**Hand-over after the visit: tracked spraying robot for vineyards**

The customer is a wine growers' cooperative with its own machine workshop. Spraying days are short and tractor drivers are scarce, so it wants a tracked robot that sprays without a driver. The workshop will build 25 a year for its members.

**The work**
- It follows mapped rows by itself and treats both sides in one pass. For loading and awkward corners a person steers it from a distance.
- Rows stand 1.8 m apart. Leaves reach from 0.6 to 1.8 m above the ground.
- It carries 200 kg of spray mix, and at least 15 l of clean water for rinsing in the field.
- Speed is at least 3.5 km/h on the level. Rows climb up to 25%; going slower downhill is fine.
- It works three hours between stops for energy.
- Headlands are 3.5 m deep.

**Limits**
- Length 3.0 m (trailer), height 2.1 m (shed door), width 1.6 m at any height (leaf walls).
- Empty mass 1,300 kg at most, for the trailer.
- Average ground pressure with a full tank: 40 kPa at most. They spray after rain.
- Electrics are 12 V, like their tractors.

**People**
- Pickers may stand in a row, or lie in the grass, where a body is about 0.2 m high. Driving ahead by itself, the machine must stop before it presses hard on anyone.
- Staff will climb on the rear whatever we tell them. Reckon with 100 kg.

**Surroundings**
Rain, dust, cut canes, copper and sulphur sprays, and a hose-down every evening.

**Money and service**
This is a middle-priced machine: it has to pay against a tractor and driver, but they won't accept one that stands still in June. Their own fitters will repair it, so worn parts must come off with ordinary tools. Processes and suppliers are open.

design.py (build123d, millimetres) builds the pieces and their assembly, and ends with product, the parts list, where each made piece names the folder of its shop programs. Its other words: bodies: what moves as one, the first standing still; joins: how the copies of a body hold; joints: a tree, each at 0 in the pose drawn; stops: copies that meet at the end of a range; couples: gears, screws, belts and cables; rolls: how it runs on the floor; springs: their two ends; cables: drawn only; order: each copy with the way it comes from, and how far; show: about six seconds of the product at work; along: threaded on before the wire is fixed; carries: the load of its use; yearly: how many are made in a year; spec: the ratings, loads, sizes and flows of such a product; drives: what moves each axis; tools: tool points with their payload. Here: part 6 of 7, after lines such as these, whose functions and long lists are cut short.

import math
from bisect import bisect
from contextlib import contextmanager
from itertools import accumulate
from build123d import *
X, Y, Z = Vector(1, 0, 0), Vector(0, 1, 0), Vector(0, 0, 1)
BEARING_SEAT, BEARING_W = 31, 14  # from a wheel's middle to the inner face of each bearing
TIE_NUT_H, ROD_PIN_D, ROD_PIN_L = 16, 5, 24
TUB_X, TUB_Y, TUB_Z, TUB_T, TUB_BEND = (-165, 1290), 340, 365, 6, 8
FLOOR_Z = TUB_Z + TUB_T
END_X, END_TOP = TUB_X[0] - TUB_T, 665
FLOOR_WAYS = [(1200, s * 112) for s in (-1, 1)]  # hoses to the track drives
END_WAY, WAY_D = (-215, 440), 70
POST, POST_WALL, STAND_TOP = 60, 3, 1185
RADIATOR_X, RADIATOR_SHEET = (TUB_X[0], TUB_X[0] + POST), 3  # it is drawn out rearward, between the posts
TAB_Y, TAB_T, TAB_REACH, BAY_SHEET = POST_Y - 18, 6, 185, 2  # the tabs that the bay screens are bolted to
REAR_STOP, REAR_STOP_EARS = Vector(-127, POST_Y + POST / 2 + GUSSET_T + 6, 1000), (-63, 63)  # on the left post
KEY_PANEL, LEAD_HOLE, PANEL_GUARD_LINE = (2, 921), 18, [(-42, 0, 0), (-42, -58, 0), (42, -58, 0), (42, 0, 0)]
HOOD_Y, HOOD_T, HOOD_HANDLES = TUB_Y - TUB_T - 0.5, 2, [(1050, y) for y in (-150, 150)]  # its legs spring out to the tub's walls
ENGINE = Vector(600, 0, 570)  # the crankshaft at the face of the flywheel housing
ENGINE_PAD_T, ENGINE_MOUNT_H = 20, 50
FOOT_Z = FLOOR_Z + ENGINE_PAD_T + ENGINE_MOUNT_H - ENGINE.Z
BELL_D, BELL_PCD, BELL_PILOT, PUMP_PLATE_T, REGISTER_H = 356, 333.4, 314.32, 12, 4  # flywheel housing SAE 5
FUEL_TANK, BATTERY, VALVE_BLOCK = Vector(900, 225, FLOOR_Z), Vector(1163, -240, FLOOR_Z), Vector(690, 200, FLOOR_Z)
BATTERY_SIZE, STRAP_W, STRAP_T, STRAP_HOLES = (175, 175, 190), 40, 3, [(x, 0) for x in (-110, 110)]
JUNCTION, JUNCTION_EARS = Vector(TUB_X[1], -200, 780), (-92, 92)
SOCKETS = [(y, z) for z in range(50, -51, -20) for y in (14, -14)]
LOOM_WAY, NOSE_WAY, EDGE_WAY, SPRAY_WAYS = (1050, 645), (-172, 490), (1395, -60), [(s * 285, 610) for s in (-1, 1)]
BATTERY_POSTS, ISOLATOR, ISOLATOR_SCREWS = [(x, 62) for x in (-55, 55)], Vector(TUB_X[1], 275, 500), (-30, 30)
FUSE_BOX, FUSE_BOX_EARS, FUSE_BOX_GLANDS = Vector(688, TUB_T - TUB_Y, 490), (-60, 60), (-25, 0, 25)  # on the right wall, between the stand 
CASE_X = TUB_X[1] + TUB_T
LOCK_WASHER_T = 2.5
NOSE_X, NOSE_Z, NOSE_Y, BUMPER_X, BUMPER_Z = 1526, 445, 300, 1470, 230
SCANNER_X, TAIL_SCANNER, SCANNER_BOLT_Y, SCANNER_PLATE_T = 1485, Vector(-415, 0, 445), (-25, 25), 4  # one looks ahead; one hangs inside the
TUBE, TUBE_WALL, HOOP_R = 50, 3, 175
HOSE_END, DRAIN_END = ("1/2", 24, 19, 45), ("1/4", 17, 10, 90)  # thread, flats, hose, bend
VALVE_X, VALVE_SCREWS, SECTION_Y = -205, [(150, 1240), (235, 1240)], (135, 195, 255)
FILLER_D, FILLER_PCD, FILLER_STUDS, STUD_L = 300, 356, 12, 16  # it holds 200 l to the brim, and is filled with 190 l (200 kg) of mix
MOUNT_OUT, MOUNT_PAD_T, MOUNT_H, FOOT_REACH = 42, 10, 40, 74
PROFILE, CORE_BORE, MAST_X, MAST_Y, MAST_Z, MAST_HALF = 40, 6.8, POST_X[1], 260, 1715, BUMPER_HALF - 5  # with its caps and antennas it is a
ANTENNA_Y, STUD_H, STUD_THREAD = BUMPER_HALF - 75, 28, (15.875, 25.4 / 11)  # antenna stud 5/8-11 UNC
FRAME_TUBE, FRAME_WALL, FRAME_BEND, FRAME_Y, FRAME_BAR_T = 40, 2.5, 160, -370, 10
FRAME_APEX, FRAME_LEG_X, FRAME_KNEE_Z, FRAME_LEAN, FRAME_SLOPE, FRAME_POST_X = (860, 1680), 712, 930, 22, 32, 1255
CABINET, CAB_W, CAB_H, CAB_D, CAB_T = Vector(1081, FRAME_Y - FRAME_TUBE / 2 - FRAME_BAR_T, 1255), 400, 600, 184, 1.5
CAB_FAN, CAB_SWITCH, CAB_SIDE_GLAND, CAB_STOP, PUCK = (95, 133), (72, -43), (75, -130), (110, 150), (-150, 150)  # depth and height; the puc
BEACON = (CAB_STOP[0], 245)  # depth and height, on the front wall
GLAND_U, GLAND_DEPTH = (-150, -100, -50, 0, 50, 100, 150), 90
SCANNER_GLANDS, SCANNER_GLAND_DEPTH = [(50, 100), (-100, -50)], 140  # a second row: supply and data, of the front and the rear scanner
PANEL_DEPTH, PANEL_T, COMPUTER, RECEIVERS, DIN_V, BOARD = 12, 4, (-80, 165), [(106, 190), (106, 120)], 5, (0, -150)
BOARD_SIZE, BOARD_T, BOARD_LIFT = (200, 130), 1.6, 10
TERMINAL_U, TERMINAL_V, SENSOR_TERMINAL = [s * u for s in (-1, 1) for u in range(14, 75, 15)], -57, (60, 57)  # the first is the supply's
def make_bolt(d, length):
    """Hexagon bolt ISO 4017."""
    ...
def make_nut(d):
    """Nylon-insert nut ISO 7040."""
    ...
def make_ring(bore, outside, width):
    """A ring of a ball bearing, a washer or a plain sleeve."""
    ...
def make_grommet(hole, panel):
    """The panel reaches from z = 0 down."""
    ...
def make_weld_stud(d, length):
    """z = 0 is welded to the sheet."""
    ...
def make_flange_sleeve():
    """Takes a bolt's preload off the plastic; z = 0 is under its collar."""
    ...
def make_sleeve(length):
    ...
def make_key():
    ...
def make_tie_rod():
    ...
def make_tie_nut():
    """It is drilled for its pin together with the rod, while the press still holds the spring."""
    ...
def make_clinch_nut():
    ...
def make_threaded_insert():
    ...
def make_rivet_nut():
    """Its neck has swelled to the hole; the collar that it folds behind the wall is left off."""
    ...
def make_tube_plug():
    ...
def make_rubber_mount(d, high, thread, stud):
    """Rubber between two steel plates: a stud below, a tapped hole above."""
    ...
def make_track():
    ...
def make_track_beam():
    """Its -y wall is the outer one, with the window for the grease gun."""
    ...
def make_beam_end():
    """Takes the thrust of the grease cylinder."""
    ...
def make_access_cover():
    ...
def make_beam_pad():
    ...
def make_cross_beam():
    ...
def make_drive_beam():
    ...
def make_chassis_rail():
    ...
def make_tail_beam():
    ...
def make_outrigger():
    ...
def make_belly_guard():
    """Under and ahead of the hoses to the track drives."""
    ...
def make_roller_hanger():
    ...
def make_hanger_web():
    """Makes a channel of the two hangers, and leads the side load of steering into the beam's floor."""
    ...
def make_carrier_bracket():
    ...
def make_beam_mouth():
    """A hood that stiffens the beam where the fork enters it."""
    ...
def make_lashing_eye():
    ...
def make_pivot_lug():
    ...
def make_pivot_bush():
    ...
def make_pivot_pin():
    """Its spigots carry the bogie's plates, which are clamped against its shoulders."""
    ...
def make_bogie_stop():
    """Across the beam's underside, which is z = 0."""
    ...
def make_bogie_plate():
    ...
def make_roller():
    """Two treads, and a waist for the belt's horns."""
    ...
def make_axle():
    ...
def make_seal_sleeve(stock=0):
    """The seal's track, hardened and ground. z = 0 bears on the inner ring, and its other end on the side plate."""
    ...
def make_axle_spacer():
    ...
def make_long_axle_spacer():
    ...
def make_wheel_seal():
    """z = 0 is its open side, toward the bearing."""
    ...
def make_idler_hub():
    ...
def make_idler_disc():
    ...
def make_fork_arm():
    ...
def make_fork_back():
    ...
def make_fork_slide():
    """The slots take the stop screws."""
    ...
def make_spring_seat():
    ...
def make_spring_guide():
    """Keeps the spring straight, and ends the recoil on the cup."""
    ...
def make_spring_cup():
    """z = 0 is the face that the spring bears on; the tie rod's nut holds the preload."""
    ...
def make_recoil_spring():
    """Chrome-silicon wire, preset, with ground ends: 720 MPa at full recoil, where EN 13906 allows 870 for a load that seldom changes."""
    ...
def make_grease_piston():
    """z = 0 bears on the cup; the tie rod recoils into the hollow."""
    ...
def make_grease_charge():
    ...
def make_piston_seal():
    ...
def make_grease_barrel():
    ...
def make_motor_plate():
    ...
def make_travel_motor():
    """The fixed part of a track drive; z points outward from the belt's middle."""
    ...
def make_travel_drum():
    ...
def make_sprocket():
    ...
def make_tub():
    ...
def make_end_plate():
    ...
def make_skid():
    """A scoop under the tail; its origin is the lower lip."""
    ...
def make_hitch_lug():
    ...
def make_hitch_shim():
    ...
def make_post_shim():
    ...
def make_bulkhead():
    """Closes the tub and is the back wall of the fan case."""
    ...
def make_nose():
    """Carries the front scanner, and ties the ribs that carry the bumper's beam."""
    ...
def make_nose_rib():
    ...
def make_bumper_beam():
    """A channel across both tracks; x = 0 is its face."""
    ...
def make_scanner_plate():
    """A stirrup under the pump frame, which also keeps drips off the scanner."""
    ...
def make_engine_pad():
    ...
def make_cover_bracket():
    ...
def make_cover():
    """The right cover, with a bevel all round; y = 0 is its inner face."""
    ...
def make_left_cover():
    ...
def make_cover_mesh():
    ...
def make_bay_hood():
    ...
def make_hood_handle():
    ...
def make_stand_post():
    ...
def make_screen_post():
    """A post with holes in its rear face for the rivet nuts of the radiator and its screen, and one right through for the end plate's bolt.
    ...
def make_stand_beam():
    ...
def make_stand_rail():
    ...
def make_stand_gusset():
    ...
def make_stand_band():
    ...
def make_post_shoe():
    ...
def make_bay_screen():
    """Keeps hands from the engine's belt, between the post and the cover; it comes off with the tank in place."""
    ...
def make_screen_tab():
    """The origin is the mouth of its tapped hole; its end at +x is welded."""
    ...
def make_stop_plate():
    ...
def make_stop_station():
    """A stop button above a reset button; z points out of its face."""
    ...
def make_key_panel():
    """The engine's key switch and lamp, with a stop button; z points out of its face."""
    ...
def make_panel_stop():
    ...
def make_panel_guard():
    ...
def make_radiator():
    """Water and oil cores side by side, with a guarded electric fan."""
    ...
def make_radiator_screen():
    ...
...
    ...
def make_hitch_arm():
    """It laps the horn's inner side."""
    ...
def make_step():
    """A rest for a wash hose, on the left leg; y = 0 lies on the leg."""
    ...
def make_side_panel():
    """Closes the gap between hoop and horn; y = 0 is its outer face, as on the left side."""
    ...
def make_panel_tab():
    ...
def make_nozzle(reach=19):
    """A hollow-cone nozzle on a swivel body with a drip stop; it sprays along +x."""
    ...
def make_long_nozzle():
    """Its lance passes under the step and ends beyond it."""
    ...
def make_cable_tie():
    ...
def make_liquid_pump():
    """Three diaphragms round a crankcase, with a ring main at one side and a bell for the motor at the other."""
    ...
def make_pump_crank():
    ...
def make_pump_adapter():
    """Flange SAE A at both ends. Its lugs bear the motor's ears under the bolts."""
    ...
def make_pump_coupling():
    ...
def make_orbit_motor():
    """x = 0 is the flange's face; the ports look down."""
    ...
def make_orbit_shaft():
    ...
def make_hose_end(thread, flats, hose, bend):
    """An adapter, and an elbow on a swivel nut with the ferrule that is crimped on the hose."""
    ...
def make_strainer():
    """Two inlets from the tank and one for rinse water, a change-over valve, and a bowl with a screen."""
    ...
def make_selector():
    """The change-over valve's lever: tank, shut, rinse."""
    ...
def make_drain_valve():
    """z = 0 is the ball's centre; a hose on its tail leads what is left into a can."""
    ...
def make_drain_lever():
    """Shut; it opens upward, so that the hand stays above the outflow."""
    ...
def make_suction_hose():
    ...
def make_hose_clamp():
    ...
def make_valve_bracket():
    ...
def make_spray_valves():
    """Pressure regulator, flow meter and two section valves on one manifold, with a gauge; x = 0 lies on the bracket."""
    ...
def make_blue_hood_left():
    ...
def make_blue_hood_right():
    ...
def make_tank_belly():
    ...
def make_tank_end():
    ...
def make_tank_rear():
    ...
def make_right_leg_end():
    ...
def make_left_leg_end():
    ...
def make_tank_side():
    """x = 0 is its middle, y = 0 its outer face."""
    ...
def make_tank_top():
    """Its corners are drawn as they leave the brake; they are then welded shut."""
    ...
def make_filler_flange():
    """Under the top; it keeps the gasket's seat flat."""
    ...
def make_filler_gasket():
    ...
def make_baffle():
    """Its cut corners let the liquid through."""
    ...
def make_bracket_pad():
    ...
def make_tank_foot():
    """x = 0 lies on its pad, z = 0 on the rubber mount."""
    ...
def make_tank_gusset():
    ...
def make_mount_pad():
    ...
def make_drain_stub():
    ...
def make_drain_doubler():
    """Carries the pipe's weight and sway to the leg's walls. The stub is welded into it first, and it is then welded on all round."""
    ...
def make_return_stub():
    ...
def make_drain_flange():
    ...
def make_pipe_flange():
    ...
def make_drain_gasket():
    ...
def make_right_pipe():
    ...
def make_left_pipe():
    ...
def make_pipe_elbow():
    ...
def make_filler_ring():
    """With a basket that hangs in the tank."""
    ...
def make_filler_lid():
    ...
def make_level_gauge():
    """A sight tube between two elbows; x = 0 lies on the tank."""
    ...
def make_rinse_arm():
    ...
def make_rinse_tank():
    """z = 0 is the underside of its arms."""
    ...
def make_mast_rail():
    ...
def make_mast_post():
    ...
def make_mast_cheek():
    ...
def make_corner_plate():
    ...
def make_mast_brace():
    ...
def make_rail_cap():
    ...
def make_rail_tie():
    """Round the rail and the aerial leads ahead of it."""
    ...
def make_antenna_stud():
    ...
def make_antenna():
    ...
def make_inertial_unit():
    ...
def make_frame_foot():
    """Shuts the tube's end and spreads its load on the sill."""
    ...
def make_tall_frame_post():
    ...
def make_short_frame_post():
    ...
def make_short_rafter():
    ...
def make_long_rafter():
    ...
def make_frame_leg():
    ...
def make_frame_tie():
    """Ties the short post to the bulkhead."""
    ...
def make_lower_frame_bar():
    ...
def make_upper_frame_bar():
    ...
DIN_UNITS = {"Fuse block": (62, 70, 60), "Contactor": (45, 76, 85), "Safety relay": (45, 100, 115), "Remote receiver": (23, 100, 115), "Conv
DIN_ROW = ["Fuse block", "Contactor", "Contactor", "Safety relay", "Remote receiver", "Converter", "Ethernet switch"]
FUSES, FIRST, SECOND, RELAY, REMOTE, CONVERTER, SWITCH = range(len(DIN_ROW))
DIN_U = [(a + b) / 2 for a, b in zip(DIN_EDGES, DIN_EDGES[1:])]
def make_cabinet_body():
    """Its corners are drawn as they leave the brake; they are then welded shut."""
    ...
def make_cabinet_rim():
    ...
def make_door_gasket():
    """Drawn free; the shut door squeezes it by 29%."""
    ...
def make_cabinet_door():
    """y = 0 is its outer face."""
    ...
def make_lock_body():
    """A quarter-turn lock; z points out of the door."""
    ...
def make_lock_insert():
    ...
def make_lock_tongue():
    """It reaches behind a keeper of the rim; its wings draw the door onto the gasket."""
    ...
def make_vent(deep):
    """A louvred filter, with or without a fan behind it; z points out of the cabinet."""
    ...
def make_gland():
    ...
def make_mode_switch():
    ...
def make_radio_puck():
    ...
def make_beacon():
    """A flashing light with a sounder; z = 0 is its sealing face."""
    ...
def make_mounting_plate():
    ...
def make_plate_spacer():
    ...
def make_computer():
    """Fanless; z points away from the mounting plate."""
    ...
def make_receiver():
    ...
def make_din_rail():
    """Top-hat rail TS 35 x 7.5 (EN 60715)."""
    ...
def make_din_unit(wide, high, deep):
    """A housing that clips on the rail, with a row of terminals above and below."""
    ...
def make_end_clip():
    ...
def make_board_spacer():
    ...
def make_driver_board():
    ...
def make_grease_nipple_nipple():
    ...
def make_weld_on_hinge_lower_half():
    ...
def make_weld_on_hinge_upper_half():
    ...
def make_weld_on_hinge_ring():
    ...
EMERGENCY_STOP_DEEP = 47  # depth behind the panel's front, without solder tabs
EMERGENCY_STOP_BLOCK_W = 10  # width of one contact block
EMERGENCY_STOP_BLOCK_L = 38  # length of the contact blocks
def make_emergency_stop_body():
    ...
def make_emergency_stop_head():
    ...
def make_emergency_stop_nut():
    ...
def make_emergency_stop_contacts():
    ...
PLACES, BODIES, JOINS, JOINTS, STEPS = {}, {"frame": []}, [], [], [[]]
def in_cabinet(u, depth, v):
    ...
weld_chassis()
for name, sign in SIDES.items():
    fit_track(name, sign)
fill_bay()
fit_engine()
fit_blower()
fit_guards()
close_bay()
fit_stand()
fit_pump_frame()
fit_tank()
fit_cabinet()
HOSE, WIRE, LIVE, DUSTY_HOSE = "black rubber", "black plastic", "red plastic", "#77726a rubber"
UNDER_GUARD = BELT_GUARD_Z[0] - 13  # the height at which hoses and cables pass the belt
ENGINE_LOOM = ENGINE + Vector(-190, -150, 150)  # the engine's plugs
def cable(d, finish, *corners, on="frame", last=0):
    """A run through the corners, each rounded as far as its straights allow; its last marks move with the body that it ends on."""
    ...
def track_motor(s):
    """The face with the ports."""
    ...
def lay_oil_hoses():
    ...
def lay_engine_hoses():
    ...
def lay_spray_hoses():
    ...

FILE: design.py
# Supply: battery 12 V 44 Ah and alternator 65 A, with the isolator in the minus lead. Three fuses on the plus post guard
#   the starter cable (35 mm2, 250 A), the feed of rail 3 (16 mm2, 80 A) and the cabinet cable (2 x 10 mm2, 40 A).
# Rail 1, 12 V 16 A, through two contactors in series: the driver board. Its fused switches lie in the plus leads, and reach, by the coil trunk
#   and the junction box, four pump coils (1.5 A each: the track drives), the brake valve and the pump motor's valve (1.7 A each) and the fan clutch (4.2 A);
#   by the valve cable, two section valves (0.5 A each).
# Rail 2, 12 V 8 A, from the converter: safety relay, remote receiver, computer, two receivers, inertial unit, Ethernet switch, cabinet fan,
#   and each scanner by a lead of its own. The converter holds the rail up while the starter draws the battery down.
# Rail 3, 12 V 60 A, in the engine fuse box, with a relay and a fuse for each load: radiator fan (21 A, fuse 30 A, its own lead of 4 mm2);
#   by the engine loom, glow plugs (30 A, fuse 50 A), starter solenoid (fuse 30 A), and governor with fuel solenoid (5 A, fuse 10 A).
#   The key panel, behind a 5 A fuse in the box, switches only the relays' coils. The fuel solenoid shuts without current, and hangs on the safety relay.
# Inputs: two speed pickups of two channels (sensor trunk) and the flow meter (valve cable) on the driver board, which also measures
#   the current of the pump coils and the brake valve; each scanner on its own port of the Ethernet switch. The computer sets the engine's speed by CAN (engine loom).
# Stop: the safety relay reads, on two channels each, three stop buttons (cabinet; key panel and left post by the engine loom), the radio stop,
#   the bumper (sensor trunk) and both scanners (their own leads); on one, the contactors' mirror contacts and the watchdog:
#   an optocoupler on the driver board that pulses rail 2 into an input, on USB power alone, while the tracks keep to their speed limit.
#   Each drops both contactors: the pumps spring to neutral, the brakes close, and the clutch and the valves let go.
#   A scanner lets the machine go on 2 s after its field is clear. All the others also drop the fuel solenoid,
#   and nothing starts again until the reset is pressed, at the left post or on the remote control.
# Warning: the beacon (0.1 A) has one lead to the safety relay. It flashes from the first contactor's output, while the drives are live;
#   the fourth output sounds it for 2 s before the contactors close.


def lay_bay_cables():
    def socket(k, d, *corners):
        mouth = JUNCTION + Vector(-62, *SOCKETS[k])
        cable(d, WIRE, mouth, mouth - X * (26 + 3 * k), *corners)

    pumps, posts = ENGINE.X + PUMP_PLATE_T, [BATTERY + Vector(*post, BATTERY_SIZE[2] + high) for post, high in zip(BATTERY_POSTS, (28, 18))]
    cable(12, LIVE, posts[0], posts[0] + Vector(0, 25, 25), (1050, -80, 700), (700, 150, 730), (650, 225, 680), (550, 235, 650), ENGINE + Vector(-110, 196, 70))
    studs = [ISOLATOR + Vector(-62, y, 0) for y in (12, -12)]
    cable(12, WIRE, posts[1], posts[1] + Z * 70, (1274, -130, 650), (1274, -130, 425), (1266, 170, 425), (1130, 287, 425), studs[0] - X * 100, studs[0])
    cable(12, WIRE, studs[1], studs[1] - X * 95, (1085, 150, 720), (1030, 30, 715), (1030, 30, 630))
    cable(10, WIRE, (1075, 20, FOOT_Z + ENGINE.Z), (1075, 20, FLOOR_Z + 40), (1150, 10, FLOOR_Z + 40), (1150, 10, FLOOR_Z))  # earth strap, past the rubber mounts
    for k, (x, s) in enumerate((x, s) for x in (pumps + 127, pumps + 272) for s in (1, -1)):
        socket(k, 5, (1080, -105 + 7 * k, 800 - 7 * k), (x + 50, s * 80, 790 - 7 * k), (x, s * 80, 750), (x, s * 80, ENGINE.Z + 119))
    for k, y in ((4, -24), (5, 24)):
        socket(k, 5, (1080, -70, 762 + 7 * k), (760, 90, 730 + 7 * k), VALVE_BLOCK + Vector(0, y, 300), VALVE_BLOCK + Vector(0, y, 145))
    socket(6, 6, (1110, -130, 740), (1110, -125, 600), (1110, -74, 580))  # clutch
    for k, s in ((8, 1), (9, -1)):  # speed pickups
        (x, y), motor = FLOOR_WAYS[s > 0], track_motor(s)
        socket(k, 5, (1215, -135, 640), (1245, -128, UNDER_GUARD - 20), (1245, y - 30, 415) if s > 0 else (1225, y + 12, 425), (x - 10, y + 14 * s, 425), (x - 10, y + 14 * s, 290), motor + Vector(-25, -s * 60, 26), motor + Vector(-25, 0, 26))
    y, z = NOSE_WAY[0] + 10, NOSE_WAY[1] - 6
    socket(7, 6, (1262, y, 640), (1262, y, z), (CASE_X + 40, y, z), (*EDGE_WAY, 485), (*EDGE_WAY, BUMPER_Z + 40), (BUMPER_X - 60, 0, BUMPER_Z), (BUMPER_X, 0, BUMPER_Z))  # bumper
    fan, loom, feed = (FUSE_BOX + Vector(x, 30, 53) for x in FUSE_BOX_GLANDS)
    cable(9, LIVE, posts[0] + Vector(25, -11, 0), posts[0] + Vector(25, -11, 100), (1060, -117, 700), (685, -115, 700), (690, -220, 695), feed + Z * 110, feed)  # rail 3
    cable(12, WIRE, loom, loom + Z * 130, (620, -215, 690), ENGINE_LOOM + Vector(60, 0, -14), ENGINE_LOOM - Z * 14)
    cable(8, WIRE, fan, fan + Z * 80, (620, -230, 640), (150, -240, 690), (50, -120, 840), (30, -30, 890), (RADIATOR_X[1] + 90, -30, 890))  # radiator fan

def lay_cabinet_cables():
    at, (hole_x, hole_z), front = in_cabinet, LOOM_WAY, PANEL_DEPTH + PANEL_T

    def gland(k):
        """Up through a gland in the bottom."""
        u = GLAND_U[k]
        return [at(u, -35, -330), at(u, -35, -420), at(u, GLAND_DEPTH, -420), at(u, GLAND_DEPTH, -262 if k in (1, 3) else -225)]

    def terminal(unit, row, shift=0):
        """The way into one of a unit's upper (1) or lower (-1) terminals."""
        _, high, deep = DIN_UNITS[DIN_ROW[unit]]
        return [at(DIN_U[unit] + shift, front + deep - 35, DIN_V + row * v) for v in (72, high / 2)]

    def board(k):
        end = at(BOARD[0] + TERMINAL_U[k], front + BOARD_LIFT + BOARD_T + 4, BOARD[1] - BOARD_SIZE[1] / 2 + 4)
        return [end - Z * 25, end]

    def fan_out(k, terminals):
        """The pairs of the cable in gland k, each to its terminal on the board."""
        for n in terminals:
            below, end = board(n)
            cable(4, WIRE, gland(k)[-1], at(GLAND_U[k] + 8, 58, -250 - 2 * n), Vector(below.X, below.Y, CABINET.Z - 250 - 2 * n), end)

    def out_of_hood(k):
        x = hole_x - 18 + 18 * k
        return [(x, -235, hole_z), (x, -410, hole_z), at(GLAND_U[k], GLAND_DEPTH, -440), gland(k)[-1]]

    def front_scanner(k):
        y, z, x = NOSE_WAY[0] - 10 + 4 * k, NOSE_WAY[1] + 6 * k, hole_x + 8 * k
        return [(SCANNER_X - 43, 8 * k, NOSE_Z + 12), (SCANNER_X - 90, 8 * k, NOSE_Z + 14), (1400, -40 + 8 * k, 515 + 4 * k), (CASE_X + 45, y, z), (1266 + 4 * k, y, z), (1266 + 4 * k, -235, 610 + 5 * k), (x, -235, 600 + 5 * k), (x, -280, hole_z - 18), (x, -400, hole_z - 18)]

    def rear_scanner(k):
        y, z, start = END_WAY[0] + 4 * k, END_WAY[1] + 21, TAIL_SCANNER + Vector(43, 8 * k, -12)
        return [start, start + X * (26 + 4 * k), (start.X + 26 + 4 * k, -110, start.Z), (END_X - 70, y, z), (END_X + 90, y, z), (30, -310 + 4 * k, 475), (490, -310 + 4 * k, 475), (535, -245 + 4 * k, 590), (630, -255, 730 + 5 * k), (630, -420, 800 + 5 * k)]

    def computer(u, row, depth=40):
        """The way into a socket in its upper (1) or lower (-1) face."""
        return [at(COMPUTER[0] + u, depth, COMPUTER[1] + row * v) for v in (54 + (50 if row > 0 else 22), 54)]

    fuses = BATTERY + Vector(*BATTERY_POSTS[0], BATTERY_SIZE[2] + 28)
    cable(12, LIVE, fuses + X * 50, fuses + Vector(50, 0, 56), (1060, -150, hole_z - 10), *out_of_hood(0), at(-138, 45, -130), *terminal(FUSES, -1, -22))
    cable(6, WIRE, (1030, -30, 630), (1030, -30, 690), (1030, -140, hole_z + 12), *out_of_hood(0), at(-125, 60, -130), *terminal(FUSES, -1, -8))  # its minus core
    for k, z, ends in ((1, 55, []), (2, 20, [at(-50, GLAND_DEPTH, -130)])):
        start = JUNCTION + Vector(-20, -44, z)
        cable(12, WIRE, start, start - Y * 55, (1150, -290, 850 - 50 * k), (hole_x - 18 + 18 * k, -235, 830 - 50 * k), *out_of_hood(k), *ends)
    cable(8, WIRE, (VALVE_X + 65, SECTION_Y[0] - 14, 1252), (-75, SECTION_Y[0] - 30, 1242), (-70, 60, 1175), (100, -235, 1165), (520, -235, 1095), (650, -245, 1090), (700, -325, 1270), (890, -335, 1300), (990, -338, 1360), at(GLAND_U[3], -35, -200), *gland(3)[1:])
    fan_out(1, range(1, 8))
    fan_out(3, (8, 9))
    sensors, pulses = at(-50, GLAND_DEPTH, -130), at(BOARD[0] + SENSOR_TERMINAL[0], front + BOARD_LIFT + BOARD_T + 4, BOARD[1] + BOARD_SIZE[1] / 2 - 4)
    cable(5, WIRE, sensors, sensors + Z * 35, *terminal(RELAY, -1, 0))  # bumper
    cable(4, WIRE, sensors, sensors + Z * 45, at(20, 70, -75), pulses + Vector(-5, 0, 27), pulses - X * 5)  # speed pickups
    cable(4, WIRE, gland(3)[-1], at(0, GLAND_DEPTH, -140), at(66, 75, -75), pulses + Vector(6, 0, 27), pulses + X * 6)  # flow meter
    cable(4, WIRE, pulses - X * 15, pulses + Vector(-15, 0, 27), *terminal(RELAY, -1, 8))  # watchdog
    cable(4, LIVE, pulses - X * 20, pulses + Vector(-20, 0, 20), at(60, 70, -82), *terminal(CONVERTER, -1, -16))  # and its supply
    for n, (glands, run) in enumerate(zip(SCANNER_GLANDS, (front_scanner, rear_scanner))):
        supply, data = ([*run(k), at(u, SCANNER_GLAND_DEPTH, -450 + 12 * k), at(u, SCANNER_GLAND_DEPTH, -170)] for k, u in zip((-1, 1), glands))
        cable(7, WIRE, *supply)
        cable(4, LIVE, supply[-1], supply[-1] + Z * 30, at(90, 120, -110 + 10 * n), *terminal(CONVERTER, -1, 6 + 11 * n))
        cable(4, WIRE, supply[-1], supply[-1] + Z * 45, *terminal(RELAY, -1, 20 - 16 * n))  # two safety outputs
        cable(7, WIRE, *data, at(130, 110, -125 + 14 * n), *terminal(SWITCH, -1, 9 - 9 * n))
    rail, (upper, lower) = MAST_X + PROFILE / 2 + 9, [at(u + 36, front + 16, v) for u, v in RECEIVERS]
    for k, start, ends in (
        (4, [(MAST_X + 14, 78, 1761), (MAST_X + 14, 125, 1761), (rail + 8, 120, 1700), (rail, 20, 1690)], [at(168, 110, -60), at(168, 125, 92), at(0, 80, 89), *computer(80, -1)]),
        (5, [(MAST_X + 40, ANTENNA_Y, 1747), (MAST_X + 40, ANTENNA_Y, 1625), (rail, 440, 1610), (rail, 410, 1700), (rail, 0, 1700)], [at(174, 70, -60), lower + X * 36, lower]),
        (6, [(MAST_X + 40, -ANTENNA_Y, 1747), (MAST_X + 40, -ANTENNA_Y, 1630), (rail + 14, -400, 1615), (rail + 20, -310, 1670)], [at(186, 70, -60), upper + X * 45, upper]),
    ):
        y = FRAME_Y + 8 * k - 6
        cable(7, WIRE, *start, *[(rail, -270, 1690 + 10 * (k - 4))] * (k < 6), (720, y, 1640), (FRAME_APEX[0], y, FRAME_APEX[1] + 10), (1130, y, 1695), (1290, y, 1620), at(GLAND_U[k], -55, 200), at(GLAND_U[k], -40, -200), *gland(k)[1:], *ends)
    side = at(-CAB_W / 2, *CAB_SIDE_GLAND)
    split = side + X * 70
    cable(12, WIRE, split, side - X * 95, (760, -450, 1020), (650, -420, 880), (650, -330, 780), (655, -240, 730), ENGINE_LOOM + X * 70, ENGINE_LOOM)  # engine loom
    cable(4, WIRE, split, split + X * 25, *terminal(FUSES, -1, 4))
    cable(7, WIRE, split, split + X * 40, at(-10, 100, -105), *terminal(RELAY, -1, -6))  # two stop buttons, reset and fuel solenoid
    cable(4, WIRE, split, split + X * 20, at(-115, 110, -70), at(-115, 110, 75), *computer(-35, -1, 55))  # CAN
    panel_back, key_loom = Vector(KEY_PANEL[0], -TAB_Y - BAY_SHEET, KEY_PANEL[1]), [(110, -205, 800), ENGINE + Vector(-410, -175, 170)]
    cable(9, WIRE, panel_back - Y * 4, panel_back + Y * 65, *key_loom)
    station = REAR_STOP + Vector(52, 26, -30)
    cable(7, WIRE, station, (KEY_PANEL[0], station.Y, station.Z), (KEY_PANEL[0], 340, KEY_PANEL[1]), (KEY_PANEL[0], 215, KEY_PANEL[1]), (15, 150, 795), (15, -150, 795), *key_loom)
    for d, a, b in (
        (6, (FUSES, -1, 15), (FIRST, -1, -12)), (6, (FIRST, 1, -12), (SECOND, 1, -12)),  # rail 1
        (4, (RELAY, -1, -18), (FIRST, -1, 12)), (4, (RELAY, -1, -12), (SECOND, -1, 12)),  # coils and mirror contacts
        (4, (FUSES, 1, 20), (CONVERTER, 1, -12)), (4, (CONVERTER, -1, 10), (SWITCH, -1, -6)), (4, (CONVERTER, -1, 0), (RELAY, -1, 16)), (4, (CONVERTER, -1, -10), (REMOTE, -1, 0)),  # rail 2
        (4, (REMOTE, 1, -6), (RELAY, 1, 4)),  # radio stop
    ):
        cable(d, LIVE, *terminal(*a)[::-1], *terminal(*b))
    cable(6, LIVE, *terminal(SECOND, -1, -12)[::-1], at(-30, 75, -245), *board(0))
    cable(5, LIVE, *terminal(CONVERTER, 1, 10)[::-1], at(30, 60, 85), *computer(66, -1, 48))
    cable(5, WIRE, *terminal(SWITCH, 1)[::-1], at(45, 66, 125), at(45, 58, 269), *computer(30, 1, 52))
    cable(4, WIRE, *terminal(REMOTE, 1, 0)[::-1], at(20, 90, 85), *computer(52, -1, 55))  # CAN
    cable(4, WIRE, *computer(-80, -1)[::-1], at(-172, 40, 40), at(-172, 45, -78), at(40, 60, -82), at(40, 40, -108), at(16, 36, -108))  # USB
    for k, (u, v) in enumerate(RECEIVERS):  # 60 of room for each plug
        cable(4, WIRE, at(u - 36, front + 16, v), at(u - 72 - 6 * k, front + 16, v), at(u - 72 - 6 * k, front + 16 + 10 * k, COMPUTER[1] + 104), *computer(75 - 20 * k, 1, front + 16 + 10 * k))
    for s in (-1, 1):  # the stop button's two channels
        stop = at(CAB_W / 2 - EMERGENCY_STOP_DEEP + 8, CAB_STOP[0] + s * EMERGENCY_STOP_BLOCK_W / 2, CAB_STOP[1] - EMERGENCY_STOP_BLOCK_L / 2 + 4)
        cable(3.5, WIRE, stop, stop - Z * 30, at(60, 130 + 5 * s, 105), *terminal(RELAY, 1, 4 * s - 10))
    cable(5, WIRE, at(CAB_W / 2 - 16, *BEACON), at(110, *BEACON), at(12, BEACON[0], 140), *terminal(RELAY, 1, -19))
    cable(4, WIRE, at(26 - CAB_W / 2, *CAB_FAN), at(-140, CAB_FAN[0], CAB_FAN[1]), at(-135, 90, 85), *terminal(FUSES, 1, -20))
    cable(4, WIRE, at(30 - CAB_W / 2, *CAB_SWITCH), at(-158, *CAB_SWITCH), at(-158, 60, 70), *computer(-66, -1, 50))
    for k, end in enumerate((computer(-40, 1), [at(20, 100, 250), *terminal(REMOTE, 1, 6)])):  # the puck's two leads
        u = PUCK[0] - 2 + 4 * k
        cable(4, WIRE, at(u, PUCK[1], CAB_H / 2 - 12), at(u, PUCK[1], 255), *end)


lay_oil_hoses()
lay_engine_hoses()
lay_spray_hoses()
lay_bay_cables()
lay_cabinet_cables()


def copies(piece, part):
    return [spot * part for spot in PLACES[piece]]


if __name__ == "__main__":
    assembly = Compound(children=[
        *copies("Tub", make_tub()),  # Tub
        *copies("Chassis rail", make_chassis_rail()),  # Chassis rail
        *copies("Tail beam", make_tail_beam()),  # Tail beam
        *copies("Scanner plate", make_scanner_plate()),  # Scanner plate
        *copies("Outrigger", make_outrigger()),  # Outrigger
        *copies("Cross beam", make_cross_beam()),  # Cross beam
        *copies("Drive beam", make_drive_beam()),  # Drive beam
        *copies("Track beam", make_track_beam()),  # Track beam
        *copies("Beam pad", make_beam_pad()),  # Beam pad
        *copies("Roller hanger", make_roller_hanger()),  # Roller hanger
        *copies("Hanger web", make_hanger_web()),  # Hanger web
        *copies("Carrier bracket", make_carrier_bracket()),  # Carrier bracket
        *copies("Lashing eye", make_lashing_eye()),  # Lashing eye
        *copies("Motor plate", make_motor_plate()),  # Motor plate
        *copies("Beam mouth", make_beam_mouth()),  # Beam mouth
        *copies("Beam end", make_beam_end()),  # Beam end
        *copies("Pivot lug", make_pivot_lug()),  # Pivot lug
        *copies("Bogie stop", make_bogie_stop()),  # Bogie stop
        *copies("Battery stop", make_battery_stop()),  # Battery stop
        *copies("Engine pad", make_engine_pad()),  # Engine pad
        *copies("End plate", make_end_plate()),  # End plate
        *copies("Skid", make_skid()),  # Skid
        *copies("Hitch lug", make_hitch_lug()),  # Hitch lug
        *copies("Bulkhead", make_bulkhead()),  # Bulkhead
        *copies("Nose", make_nose()),  # Nose
        *copies("Nose rib", make_nose_rib()),  # Nose rib
        *copies("Bumper beam", make_bumper_beam()),  # Bumper beam
        *copies("Case half", make_case_half()),  # Case half
        *copies("Cut off", make_cut_off()),  # Cut off
        *copies("Outlet flange", make_outlet_flange()),  # Outlet flange
        *copies("Cover bracket", make_cover_bracket()),  # Cover bracket
        *copies("Case rim", make_case_rim()),  # Case rim
        *copies("Frame foot", make_frame_foot()),  # Frame foot
        *copies("Tall frame post", make_tall_frame_post()),  # Tall frame post
        *copies("Short frame post", make_short_frame_post()),  # Short frame post
        *copies("Frame tie", make_frame_tie()),  # Frame tie
        *copies("Frame leg", make_frame_leg()),  # Frame leg
        *copies("Short rafter", make_short_rafter()),  # Short rafter
        *copies("Long rafter", make_long_rafter()),  # Long rafter
        *copies("Lower frame bar", make_lower_frame_bar()),  # Lower frame bar
        *copies("Upper frame bar", make_upper_frame_bar()),  # Upper frame bar
        *copies("Tube plug", make_tube_plug()),  # Tube plug
        *copies("Grease barrel", make_grease_barrel()),  # Grease barrel
        *copies("Grease nipple", make_grease_nipple_nipple()),  # Grease nipple
        *copies("Grease charge", make_grease_charge()),  # Grease charge
        *copies("Grease piston", make_grease_piston()),  # Grease piston
        *copies("Piston seal", make_piston_seal()),  # Piston seal
        *copies("Access cover", make_access_cover()),  # Access cover
        *copies("Fork back", make_fork_back()),  # Fork back
        *copies("Spring seat", make_spring_seat()),  # Spring seat
        *copies("Spring guide", make_spring_guide()),  # Spring guide
        *copies("Fork slide", make_fork_slide()),  # Fork slide
        *copies("Fork arm", make_fork_arm()),  # Fork arm
        *copies("Tie rod", make_tie_rod()),  # Tie rod
        *copies("Tie nut", make_tie_nut()),  # Tie nut
        *copies("Rod pin", make_ring(ROD_PIN_D - 2, ROD_PIN_D, ROD_PIN_L)),  # Rod pin
        *copies("Recoil spring", make_recoil_spring()),  # Recoil spring
        *copies("Spring cup", make_spring_cup()),  # Spring cup
        *copies("Idler hub", make_idler_hub()),  # Idler hub
        *copies("Idler disc", make_idler_disc()),  # Idler disc
        *copies("Bearing NJ204 inner", make_ring(20, 26.5, BEARING_W)),  # Bearing NJ204 inner
        *copies("Bearing NJ204 outer", make_ring(26.6, 47, BEARING_W)),  # Bearing NJ204 outer
        *copies("Bearing 6204 inner", make_ring(20, 28.6, 14)),  # Bearing 6204 inner
        *copies("Bearing 6204 outer", make_ring(28.7, 47, 14)),  # Bearing 6204 outer
        *copies("Axle", make_axle()),  # Axle
        *copies("Axle spacer", make_axle_spacer()),  # Axle spacer
        *copies("Long axle spacer", make_long_axle_spacer()),  # Long axle spacer
        *copies("Wheel seal", make_wheel_seal()),  # Wheel seal
        *copies("Seal sleeve", make_seal_sleeve()),  # Seal sleeve
        *copies("Travel motor", make_travel_motor()),  # Travel motor
        *copies("Travel drum", make_travel_drum()),  # Travel drum
        *copies("Sprocket", make_sprocket()),  # Sprocket
        *copies("Roller", make_roller()),  # Roller
        *copies("Pivot bush", make_pivot_bush()),  # Pivot bush
        *copies("Pivot pin", make_pivot_pin()),  # Pivot pin
        *copies("Bogie plate", make_bogie_plate()),  # Bogie plate
        *copies("Track", make_track()),  # Track
        *copies("Hose grommet", make_grommet(WAY_D, TUB_T)),  # Hose grommet
        *copies("Oil tank shell", make_oil_tank_shell()),  # Oil tank shell
        *copies("Oil tank side", make_oil_tank_side()),  # Oil tank side
        *copies("Oil tank top", make_oil_tank_top()),  # Oil tank top
        *copies("Oil tank base", make_oil_tank_base()),  # Oil tank base
        *copies("Oil stub", make_oil_stub()),  # Oil stub
        *copies("Oil filler", make_oil_fitting(70, filler=True)),  # Oil filler
        *copies("Oil filter", make_oil_fitting(150)),  # Oil filter
        *copies("Fuel tank", make_fuel_tank()),  # Fuel tank
        *copies("Valve block", make_valve_block()),  # Valve block
        *copies("Battery", make_battery()),  # Battery
        *copies("Battery strap", make_battery_strap()),  # Battery strap
        *copies("Battery fuse", make_battery_fuse()),  # Battery fuse
        *copies("Engine fuse box", make_engine_fuse_box()),  # Engine fuse box
        *copies("Isolator", make_isolator()),  # Isolator
        *copies("Isolator key", make_isolator_key()),  # Isolator key
        *copies("Junction box", make_junction_box()),  # Junction box
        *copies("Engine mount", make_rubber_mount(75, ENGINE_MOUNT_H, 12, 18)),  # Engine mount
        *copies("Engine", make_engine()),  # Engine
        *copies("Crankshaft", make_crankshaft()),  # Crankshaft
        *copies("Pump plate", make_pump_plate()),  # Pump plate
        *copies("Oil pumps", make_oil_pumps()),  # Oil pumps
        *copies("Pump shaft", make_pump_shaft()),  # Pump shaft
        *copies("Clutch coil", make_clutch_coil()),  # Clutch coil
        *copies("Clutch pulley", make_clutch_pulley()),  # Clutch pulley
        *copies("End washer", make_end_washer()),  # End washer
        *copies("Lock washer", make_ring(10.7, 16.6, LOCK_WASHER_T)),  # Lock washer
        *copies("Air filter", make_air_filter()),  # Air filter
        *copies("Silencer", make_silencer()),  # Silencer
        *copies("Fan housing", make_fan_housing()),  # Fan housing
        *copies("Wave washer", make_wave_washer()),  # Wave washer
        *copies("Bearing 6205 inner", make_ring(25, 33.6, 15)),  # Bearing 6205 inner
        *copies("Bearing 6205 outer", make_ring(33.7, 52, 15)),  # Bearing 6205 outer
        *copies("Fan shaft", make_fan_shaft()),  # Fan shaft
        *copies("Key", make_key()),  # Key
        *copies("Fan pulley", make_fan_pulley()),  # Fan pulley
        *copies("Fan disc", make_fan_disc()),  # Fan disc
        *copies("Fan blade", make_fan_blade()),  # Fan blade
        *copies("Fan ring", make_fan_ring()),  # Fan ring
        *copies("Fan hub", make_fan_hub()),  # Fan hub
        *copies("Fan belt", make_fan_belt()),  # Fan belt
        *copies("Tensioner base", make_tensioner_base()),  # Tensioner base
        *copies("Tensioner arm", make_tensioner_arm()),  # Tensioner arm
        *copies("Tensioner spindle", make_tensioner_spindle()),  # Tensioner spindle
        *copies("Tensioner wheel", make_tensioner_wheel()),  # Tensioner wheel
        *copies("Case cover", make_case_cover()),  # Case cover
        *copies("Inlet ring", make_inlet_ring()),  # Inlet ring
        *copies("Inlet screen", make_inlet_screen()),  # Inlet screen
        *copies("Outlet ball", make_outlet_ball()),  # Outlet ball
        *copies("Flange sleeve", make_flange_sleeve()),  # Flange sleeve
        *copies("Fishtail half", make_fishtail_half()),  # Fishtail half
        *copies("Feed vane", make_feed_vane()),  # Feed vane
        *copies("Threaded insert", make_threaded_insert()),  # Threaded insert
        *copies("Metering valve", make_metering_valve()),  # Metering valve
        *copies("Scanner", make_scanner()),  # Scanner
        *copies("Safety edge", make_safety_edge()),  # Safety edge
        *copies("Belly guard", make_belly_guard()),  # Belly guard
        *copies("Belt guard", make_belt_guard()),  # Belt guard
        *copies("Bay hood", make_bay_hood()),  # Bay hood
        *copies("Hood handle", make_hood_handle()),  # Hood handle
        *copies("Neck grommet", make_grommet(WAY_D, HOOD_T)),  # Neck grommet
        *copies("Clinch nut", make_clinch_nut()),  # Clinch nut
        *copies("Loom grommet", make_grommet(WAY_D, HOOD_T)),  # Loom grommet
        *copies("Stand beam", make_stand_beam()),  # Stand beam
        *copies("Stand rail", make_stand_rail()),  # Stand rail
        *copies("Mast cheek", make_mast_cheek()),  # Mast cheek
        *copies("Screen post", make_screen_post()),  # Screen post
        *copies("Stand post", make_stand_post()),  # Stand post
        *copies("Post sleeve", make_sleeve(POST)),  # Post sleeve
        *copies("Stand gusset", make_stand_gusset()),  # Stand gusset
        *copies("Stand band", make_stand_band()),  # Stand band
        *copies("Post shoe", make_post_shoe()),  # Post shoe
        *copies("Mount pad", make_mount_pad()),  # Mount pad
        *copies("Bay screen", make_bay_screen()),  # Bay screen
        *copies("Screen grommet", make_grommet(LEAD_HOLE, BAY_SHEET)),  # Screen grommet
        *copies("Screen tab", make_screen_tab()),  # Screen tab
        *copies("Stop plate", make_stop_plate()),  # Stop plate
        *copies("Stop station", make_stop_station()),  # Stop station
        *copies("Station stop", make_panel_stop()),  # Station stop
        *copies("Post shim", make_post_shim()),  # Post shim
        *copies("Panel guard", make_panel_guard()),  # Panel guard
        *copies("Valve bracket", make_valve_bracket()),  # Valve bracket
        *copies("Stay lug", make_stay_lug()),  # Stay lug
        *copies("Rivet nut", make_rivet_nut()),  # Rivet nut
        *copies("Radiator", make_radiator()),  # Radiator
        *copies("Key panel", make_key_panel()),  # Key panel
        *copies("Panel stop", make_panel_stop()),  # Panel stop
        *copies("Mast post", make_mast_post()),  # Mast post
        *copies("Mast rail", make_mast_rail()),  # Mast rail
        *copies("Corner plate", make_corner_plate()),  # Corner plate
        *copies("Mast brace", make_mast_brace()),  # Mast brace
        *copies("Antenna stud", make_antenna_stud()),  # Antenna stud
        *copies("Antenna", make_antenna()),  # Antenna
        *copies("Inertial unit", make_inertial_unit()),  # Inertial unit
        *copies("Rail cap", make_rail_cap()),  # Rail cap
        *copies("Rail tie", make_rail_tie()),  # Rail tie
        *copies("Radiator screen", make_radiator_screen()),  # Radiator screen
        *copies("Screen stay", make_screen_stay()),  # Screen stay
        *copies("Cover mesh", make_cover_mesh()),  # Cover mesh
        *copies("Right cover", make_cover()),  # Right cover
        *copies("Left cover", make_left_cover()),  # Left cover
        *copies("Spray valves", make_spray_valves()),  # Spray valves
        *copies("Blue hood left", make_blue_hood_left()),  # Blue hood left
        *copies("Blue hood right", make_blue_hood_right()),  # Blue hood right
        *copies("Strainer", make_strainer()),  # Strainer
        *copies("Selector", make_selector()),  # Selector
        *copies("Drain valve", make_drain_valve()),  # Drain valve
        *copies("Drain lever", make_drain_lever()),  # Drain lever
        *copies("Rinse arm", make_rinse_arm()),  # Rinse arm
        *copies("Rinse tank", make_rinse_tank()),  # Rinse tank
        *copies("Guard", make_guard()),  # Guard
        *copies("Hoop", make_hoop()),  # Hoop
        *copies("Bar sleeve", make_sleeve(TUBE)),  # Bar sleeve
        *copies("Pedestal bar", make_pedestal_bar()),  # Pedestal bar
        *copies("Frame cross tube", make_frame_cross_tube()),  # Frame cross tube
        *copies("Pedestal cheek", make_pedestal_cheek()),  # Pedestal cheek
        *copies("Pedestal top", make_pedestal_top()),  # Pedestal top
        *copies("Link ear", make_link_ear()),  # Link ear
        *copies("Ear cap", make_ear_cap()),  # Ear cap
        *copies("Step", make_step()),  # Step
        *copies("Horn", make_horn()),  # Horn
        *copies("Hitch arm", make_hitch_arm()),  # Hitch arm
        *copies("Hitch shim", make_hitch_shim()),  # Hitch shim
        *copies("Panel tab", make_panel_tab()),  # Panel tab
        *copies("Pedestal strap", make_pedestal_strap()),  # Pedestal strap
        *copies("Hose bar", make_hose_bar()),  # Hose bar
        *copies("Side panel", make_side_panel()),  # Side panel
        *copies("Weld stud", make_weld_stud(5, STUD_L)),  # Weld stud
        *copies("Nozzle", make_nozzle()),  # Nozzle
        *copies("Long nozzle", make_long_nozzle()),  # Long nozzle
        *copies("Nozzle nut", make_nut(12)),  # Nozzle nut
        *copies("Liquid pump", make_liquid_pump()),  # Liquid pump
        *copies("Pump crank", make_pump_crank()),  # Pump crank
        *copies("Pump coupling", make_pump_coupling()),  # Pump coupling
        *copies("Pump adapter", make_pump_adapter()),  # Pump adapter
        *copies("Orbit motor", make_orbit_motor()),  # Orbit motor
        *copies("Orbit shaft", make_orbit_shaft()),  # Orbit shaft
        *copies("Hose end", make_hose_end(*HOSE_END)),  # Hose end
        *copies("Drain hose end", make_hose_end(*DRAIN_END)),  # Drain hose end
        *copies("Cable tie", make_cable_tie()),  # Cable tie
        *copies("Tank mount", make_rubber_mount(50, MOUNT_H, 10, 28)),  # Tank mount
        *copies("Tank belly", make_tank_belly()),  # Tank belly
        *copies("Tank rear", make_tank_rear()),  # Tank rear
        *copies("Right leg end", make_right_leg_end()),  # Right leg end
        *copies("Left leg end", make_left_leg_end()),  # Left leg end
        *copies("Tank end", make_tank_end()),  # Tank end
        *copies("Baffle", make_baffle()),  # Baffle
        *copies("Tank side", make_tank_side()),  # Tank side
        *copies("Tank top", make_tank_top()),  # Tank top
        *copies("Filler flange", make_filler_flange()),  # Filler flange
        *copies("Filler gasket", make_filler_gasket()),  # Filler gasket
        *copies("Bracket pad", make_bracket_pad()),  # Bracket pad
        *copies("Tank foot", make_tank_foot()),  # Tank foot
        *copies("Tank gusset", make_tank_gusset()),  # Tank gusset
        *copies("Drain stub", make_drain_stub()),  # Drain stub
        *copies("Drain doubler", make_drain_doubler()),  # Drain doubler
        *copies("Drain flange", make_drain_flange()),  # Drain flange
        *copies("Return stub", make_return_stub()),  # Return stub
        *copies("Level gauge", make_level_gauge()),  # Level gauge

        *copies("Filler ring", make_filler_ring()),  # Filler ring
        *copies("Filler lid", make_filler_lid()),  # Filler lid
        *copies("Suction hose", make_suction_hose()),  # Suction hose
        *copies("Hose clamp", make_hose_clamp()),  # Hose clamp
        *copies("Right pipe", make_right_pipe()),  # Right pipe
        *copies("Pipe flange", make_pipe_flange()),  # Pipe flange
        *copies("Drain gasket", make_drain_gasket()),  # Drain gasket
        *copies("Left pipe", make_left_pipe()),  # Left pipe
        *copies("Pipe elbow", make_pipe_elbow()),  # Pipe elbow
        *copies("Cabinet body", make_cabinet_body()),  # Cabinet body
        *copies("Plate spacer", make_plate_spacer()),  # Plate spacer
        *copies("Cabinet rim", make_cabinet_rim()),  # Cabinet rim
        *copies("Hinge pin half", make_weld_on_hinge_lower_half()),  # Hinge pin half
        *copies("Hinge ring", make_weld_on_hinge_ring()),  # Hinge ring
        *copies("Gland", make_gland()),  # Gland
        *copies("Mode switch", make_mode_switch()),  # Mode switch
        *copies("Radio puck", make_radio_puck()),  # Radio puck
        *copies("Beacon", make_beacon()),  # Beacon
        *copies("Filter fan", make_vent(26)),  # Filter fan
        *copies("Mounting plate", make_mounting_plate()),  # Mounting plate
        *copies("Computer", make_computer()),  # Computer
        *copies("Receiver", make_receiver()),  # Receiver
        *copies("DIN rail", make_din_rail()),  # DIN rail
        *copies("End clip", make_end_clip()),  # End clip
        *copies("Fuse block", make_din_unit(*DIN_UNITS["Fuse block"])),  # Fuse block
        *copies("Contactor", make_din_unit(*DIN_UNITS["Contactor"])),  # Contactor
        *copies("Safety relay", make_din_unit(*DIN_UNITS["Safety relay"])),  # Safety relay
        *copies("Remote receiver", make_din_unit(*DIN_UNITS["Remote receiver"])),  # Remote receiver
        *copies("Converter", make_din_unit(*DIN_UNITS["Converter"])),  # Converter
        *copies("Ethernet switch", make_din_unit(*DIN_UNITS["Ethernet switch"])),  # Ethernet switch
        *copies("Board spacer", make_board_spacer()),  # Board spacer
        *copies("Driver board", make_driver_board()),  # Driver board
        *copies("Stop body", make_emergency_stop_body()),  # Stop body
        *copies("Stop head", make_emergency_stop_head()),  # Stop head
        *copies("Stop nut", make_emergency_stop_nut()),  # Stop nut
        *copies("Stop contacts", make_emergency_stop_contacts()),  # Stop contacts
        *copies("Cabinet door", make_cabinet_door()),  # Cabinet door
        *copies("Hinge socket half", make_weld_on_hinge_upper_half()),  # Hinge socket half
        *copies("Door gasket", make_door_gasket()),  # Door gasket
        *copies("Door vent", make_vent(8)),  # Door vent
        *copies("Lock body", make_lock_body()),  # Lock body
        *copies("Lock insert", make_lock_insert()),  # Lock insert
        *copies("Lock tongue", make_lock_tongue()),  # Lock tongue
        *copies("Bolt M6x8", make_bolt(6, 8)),  # Bolt M6x8
        *copies("Bolt M6x10", make_bolt(6, 10)),  # Bolt M6x10
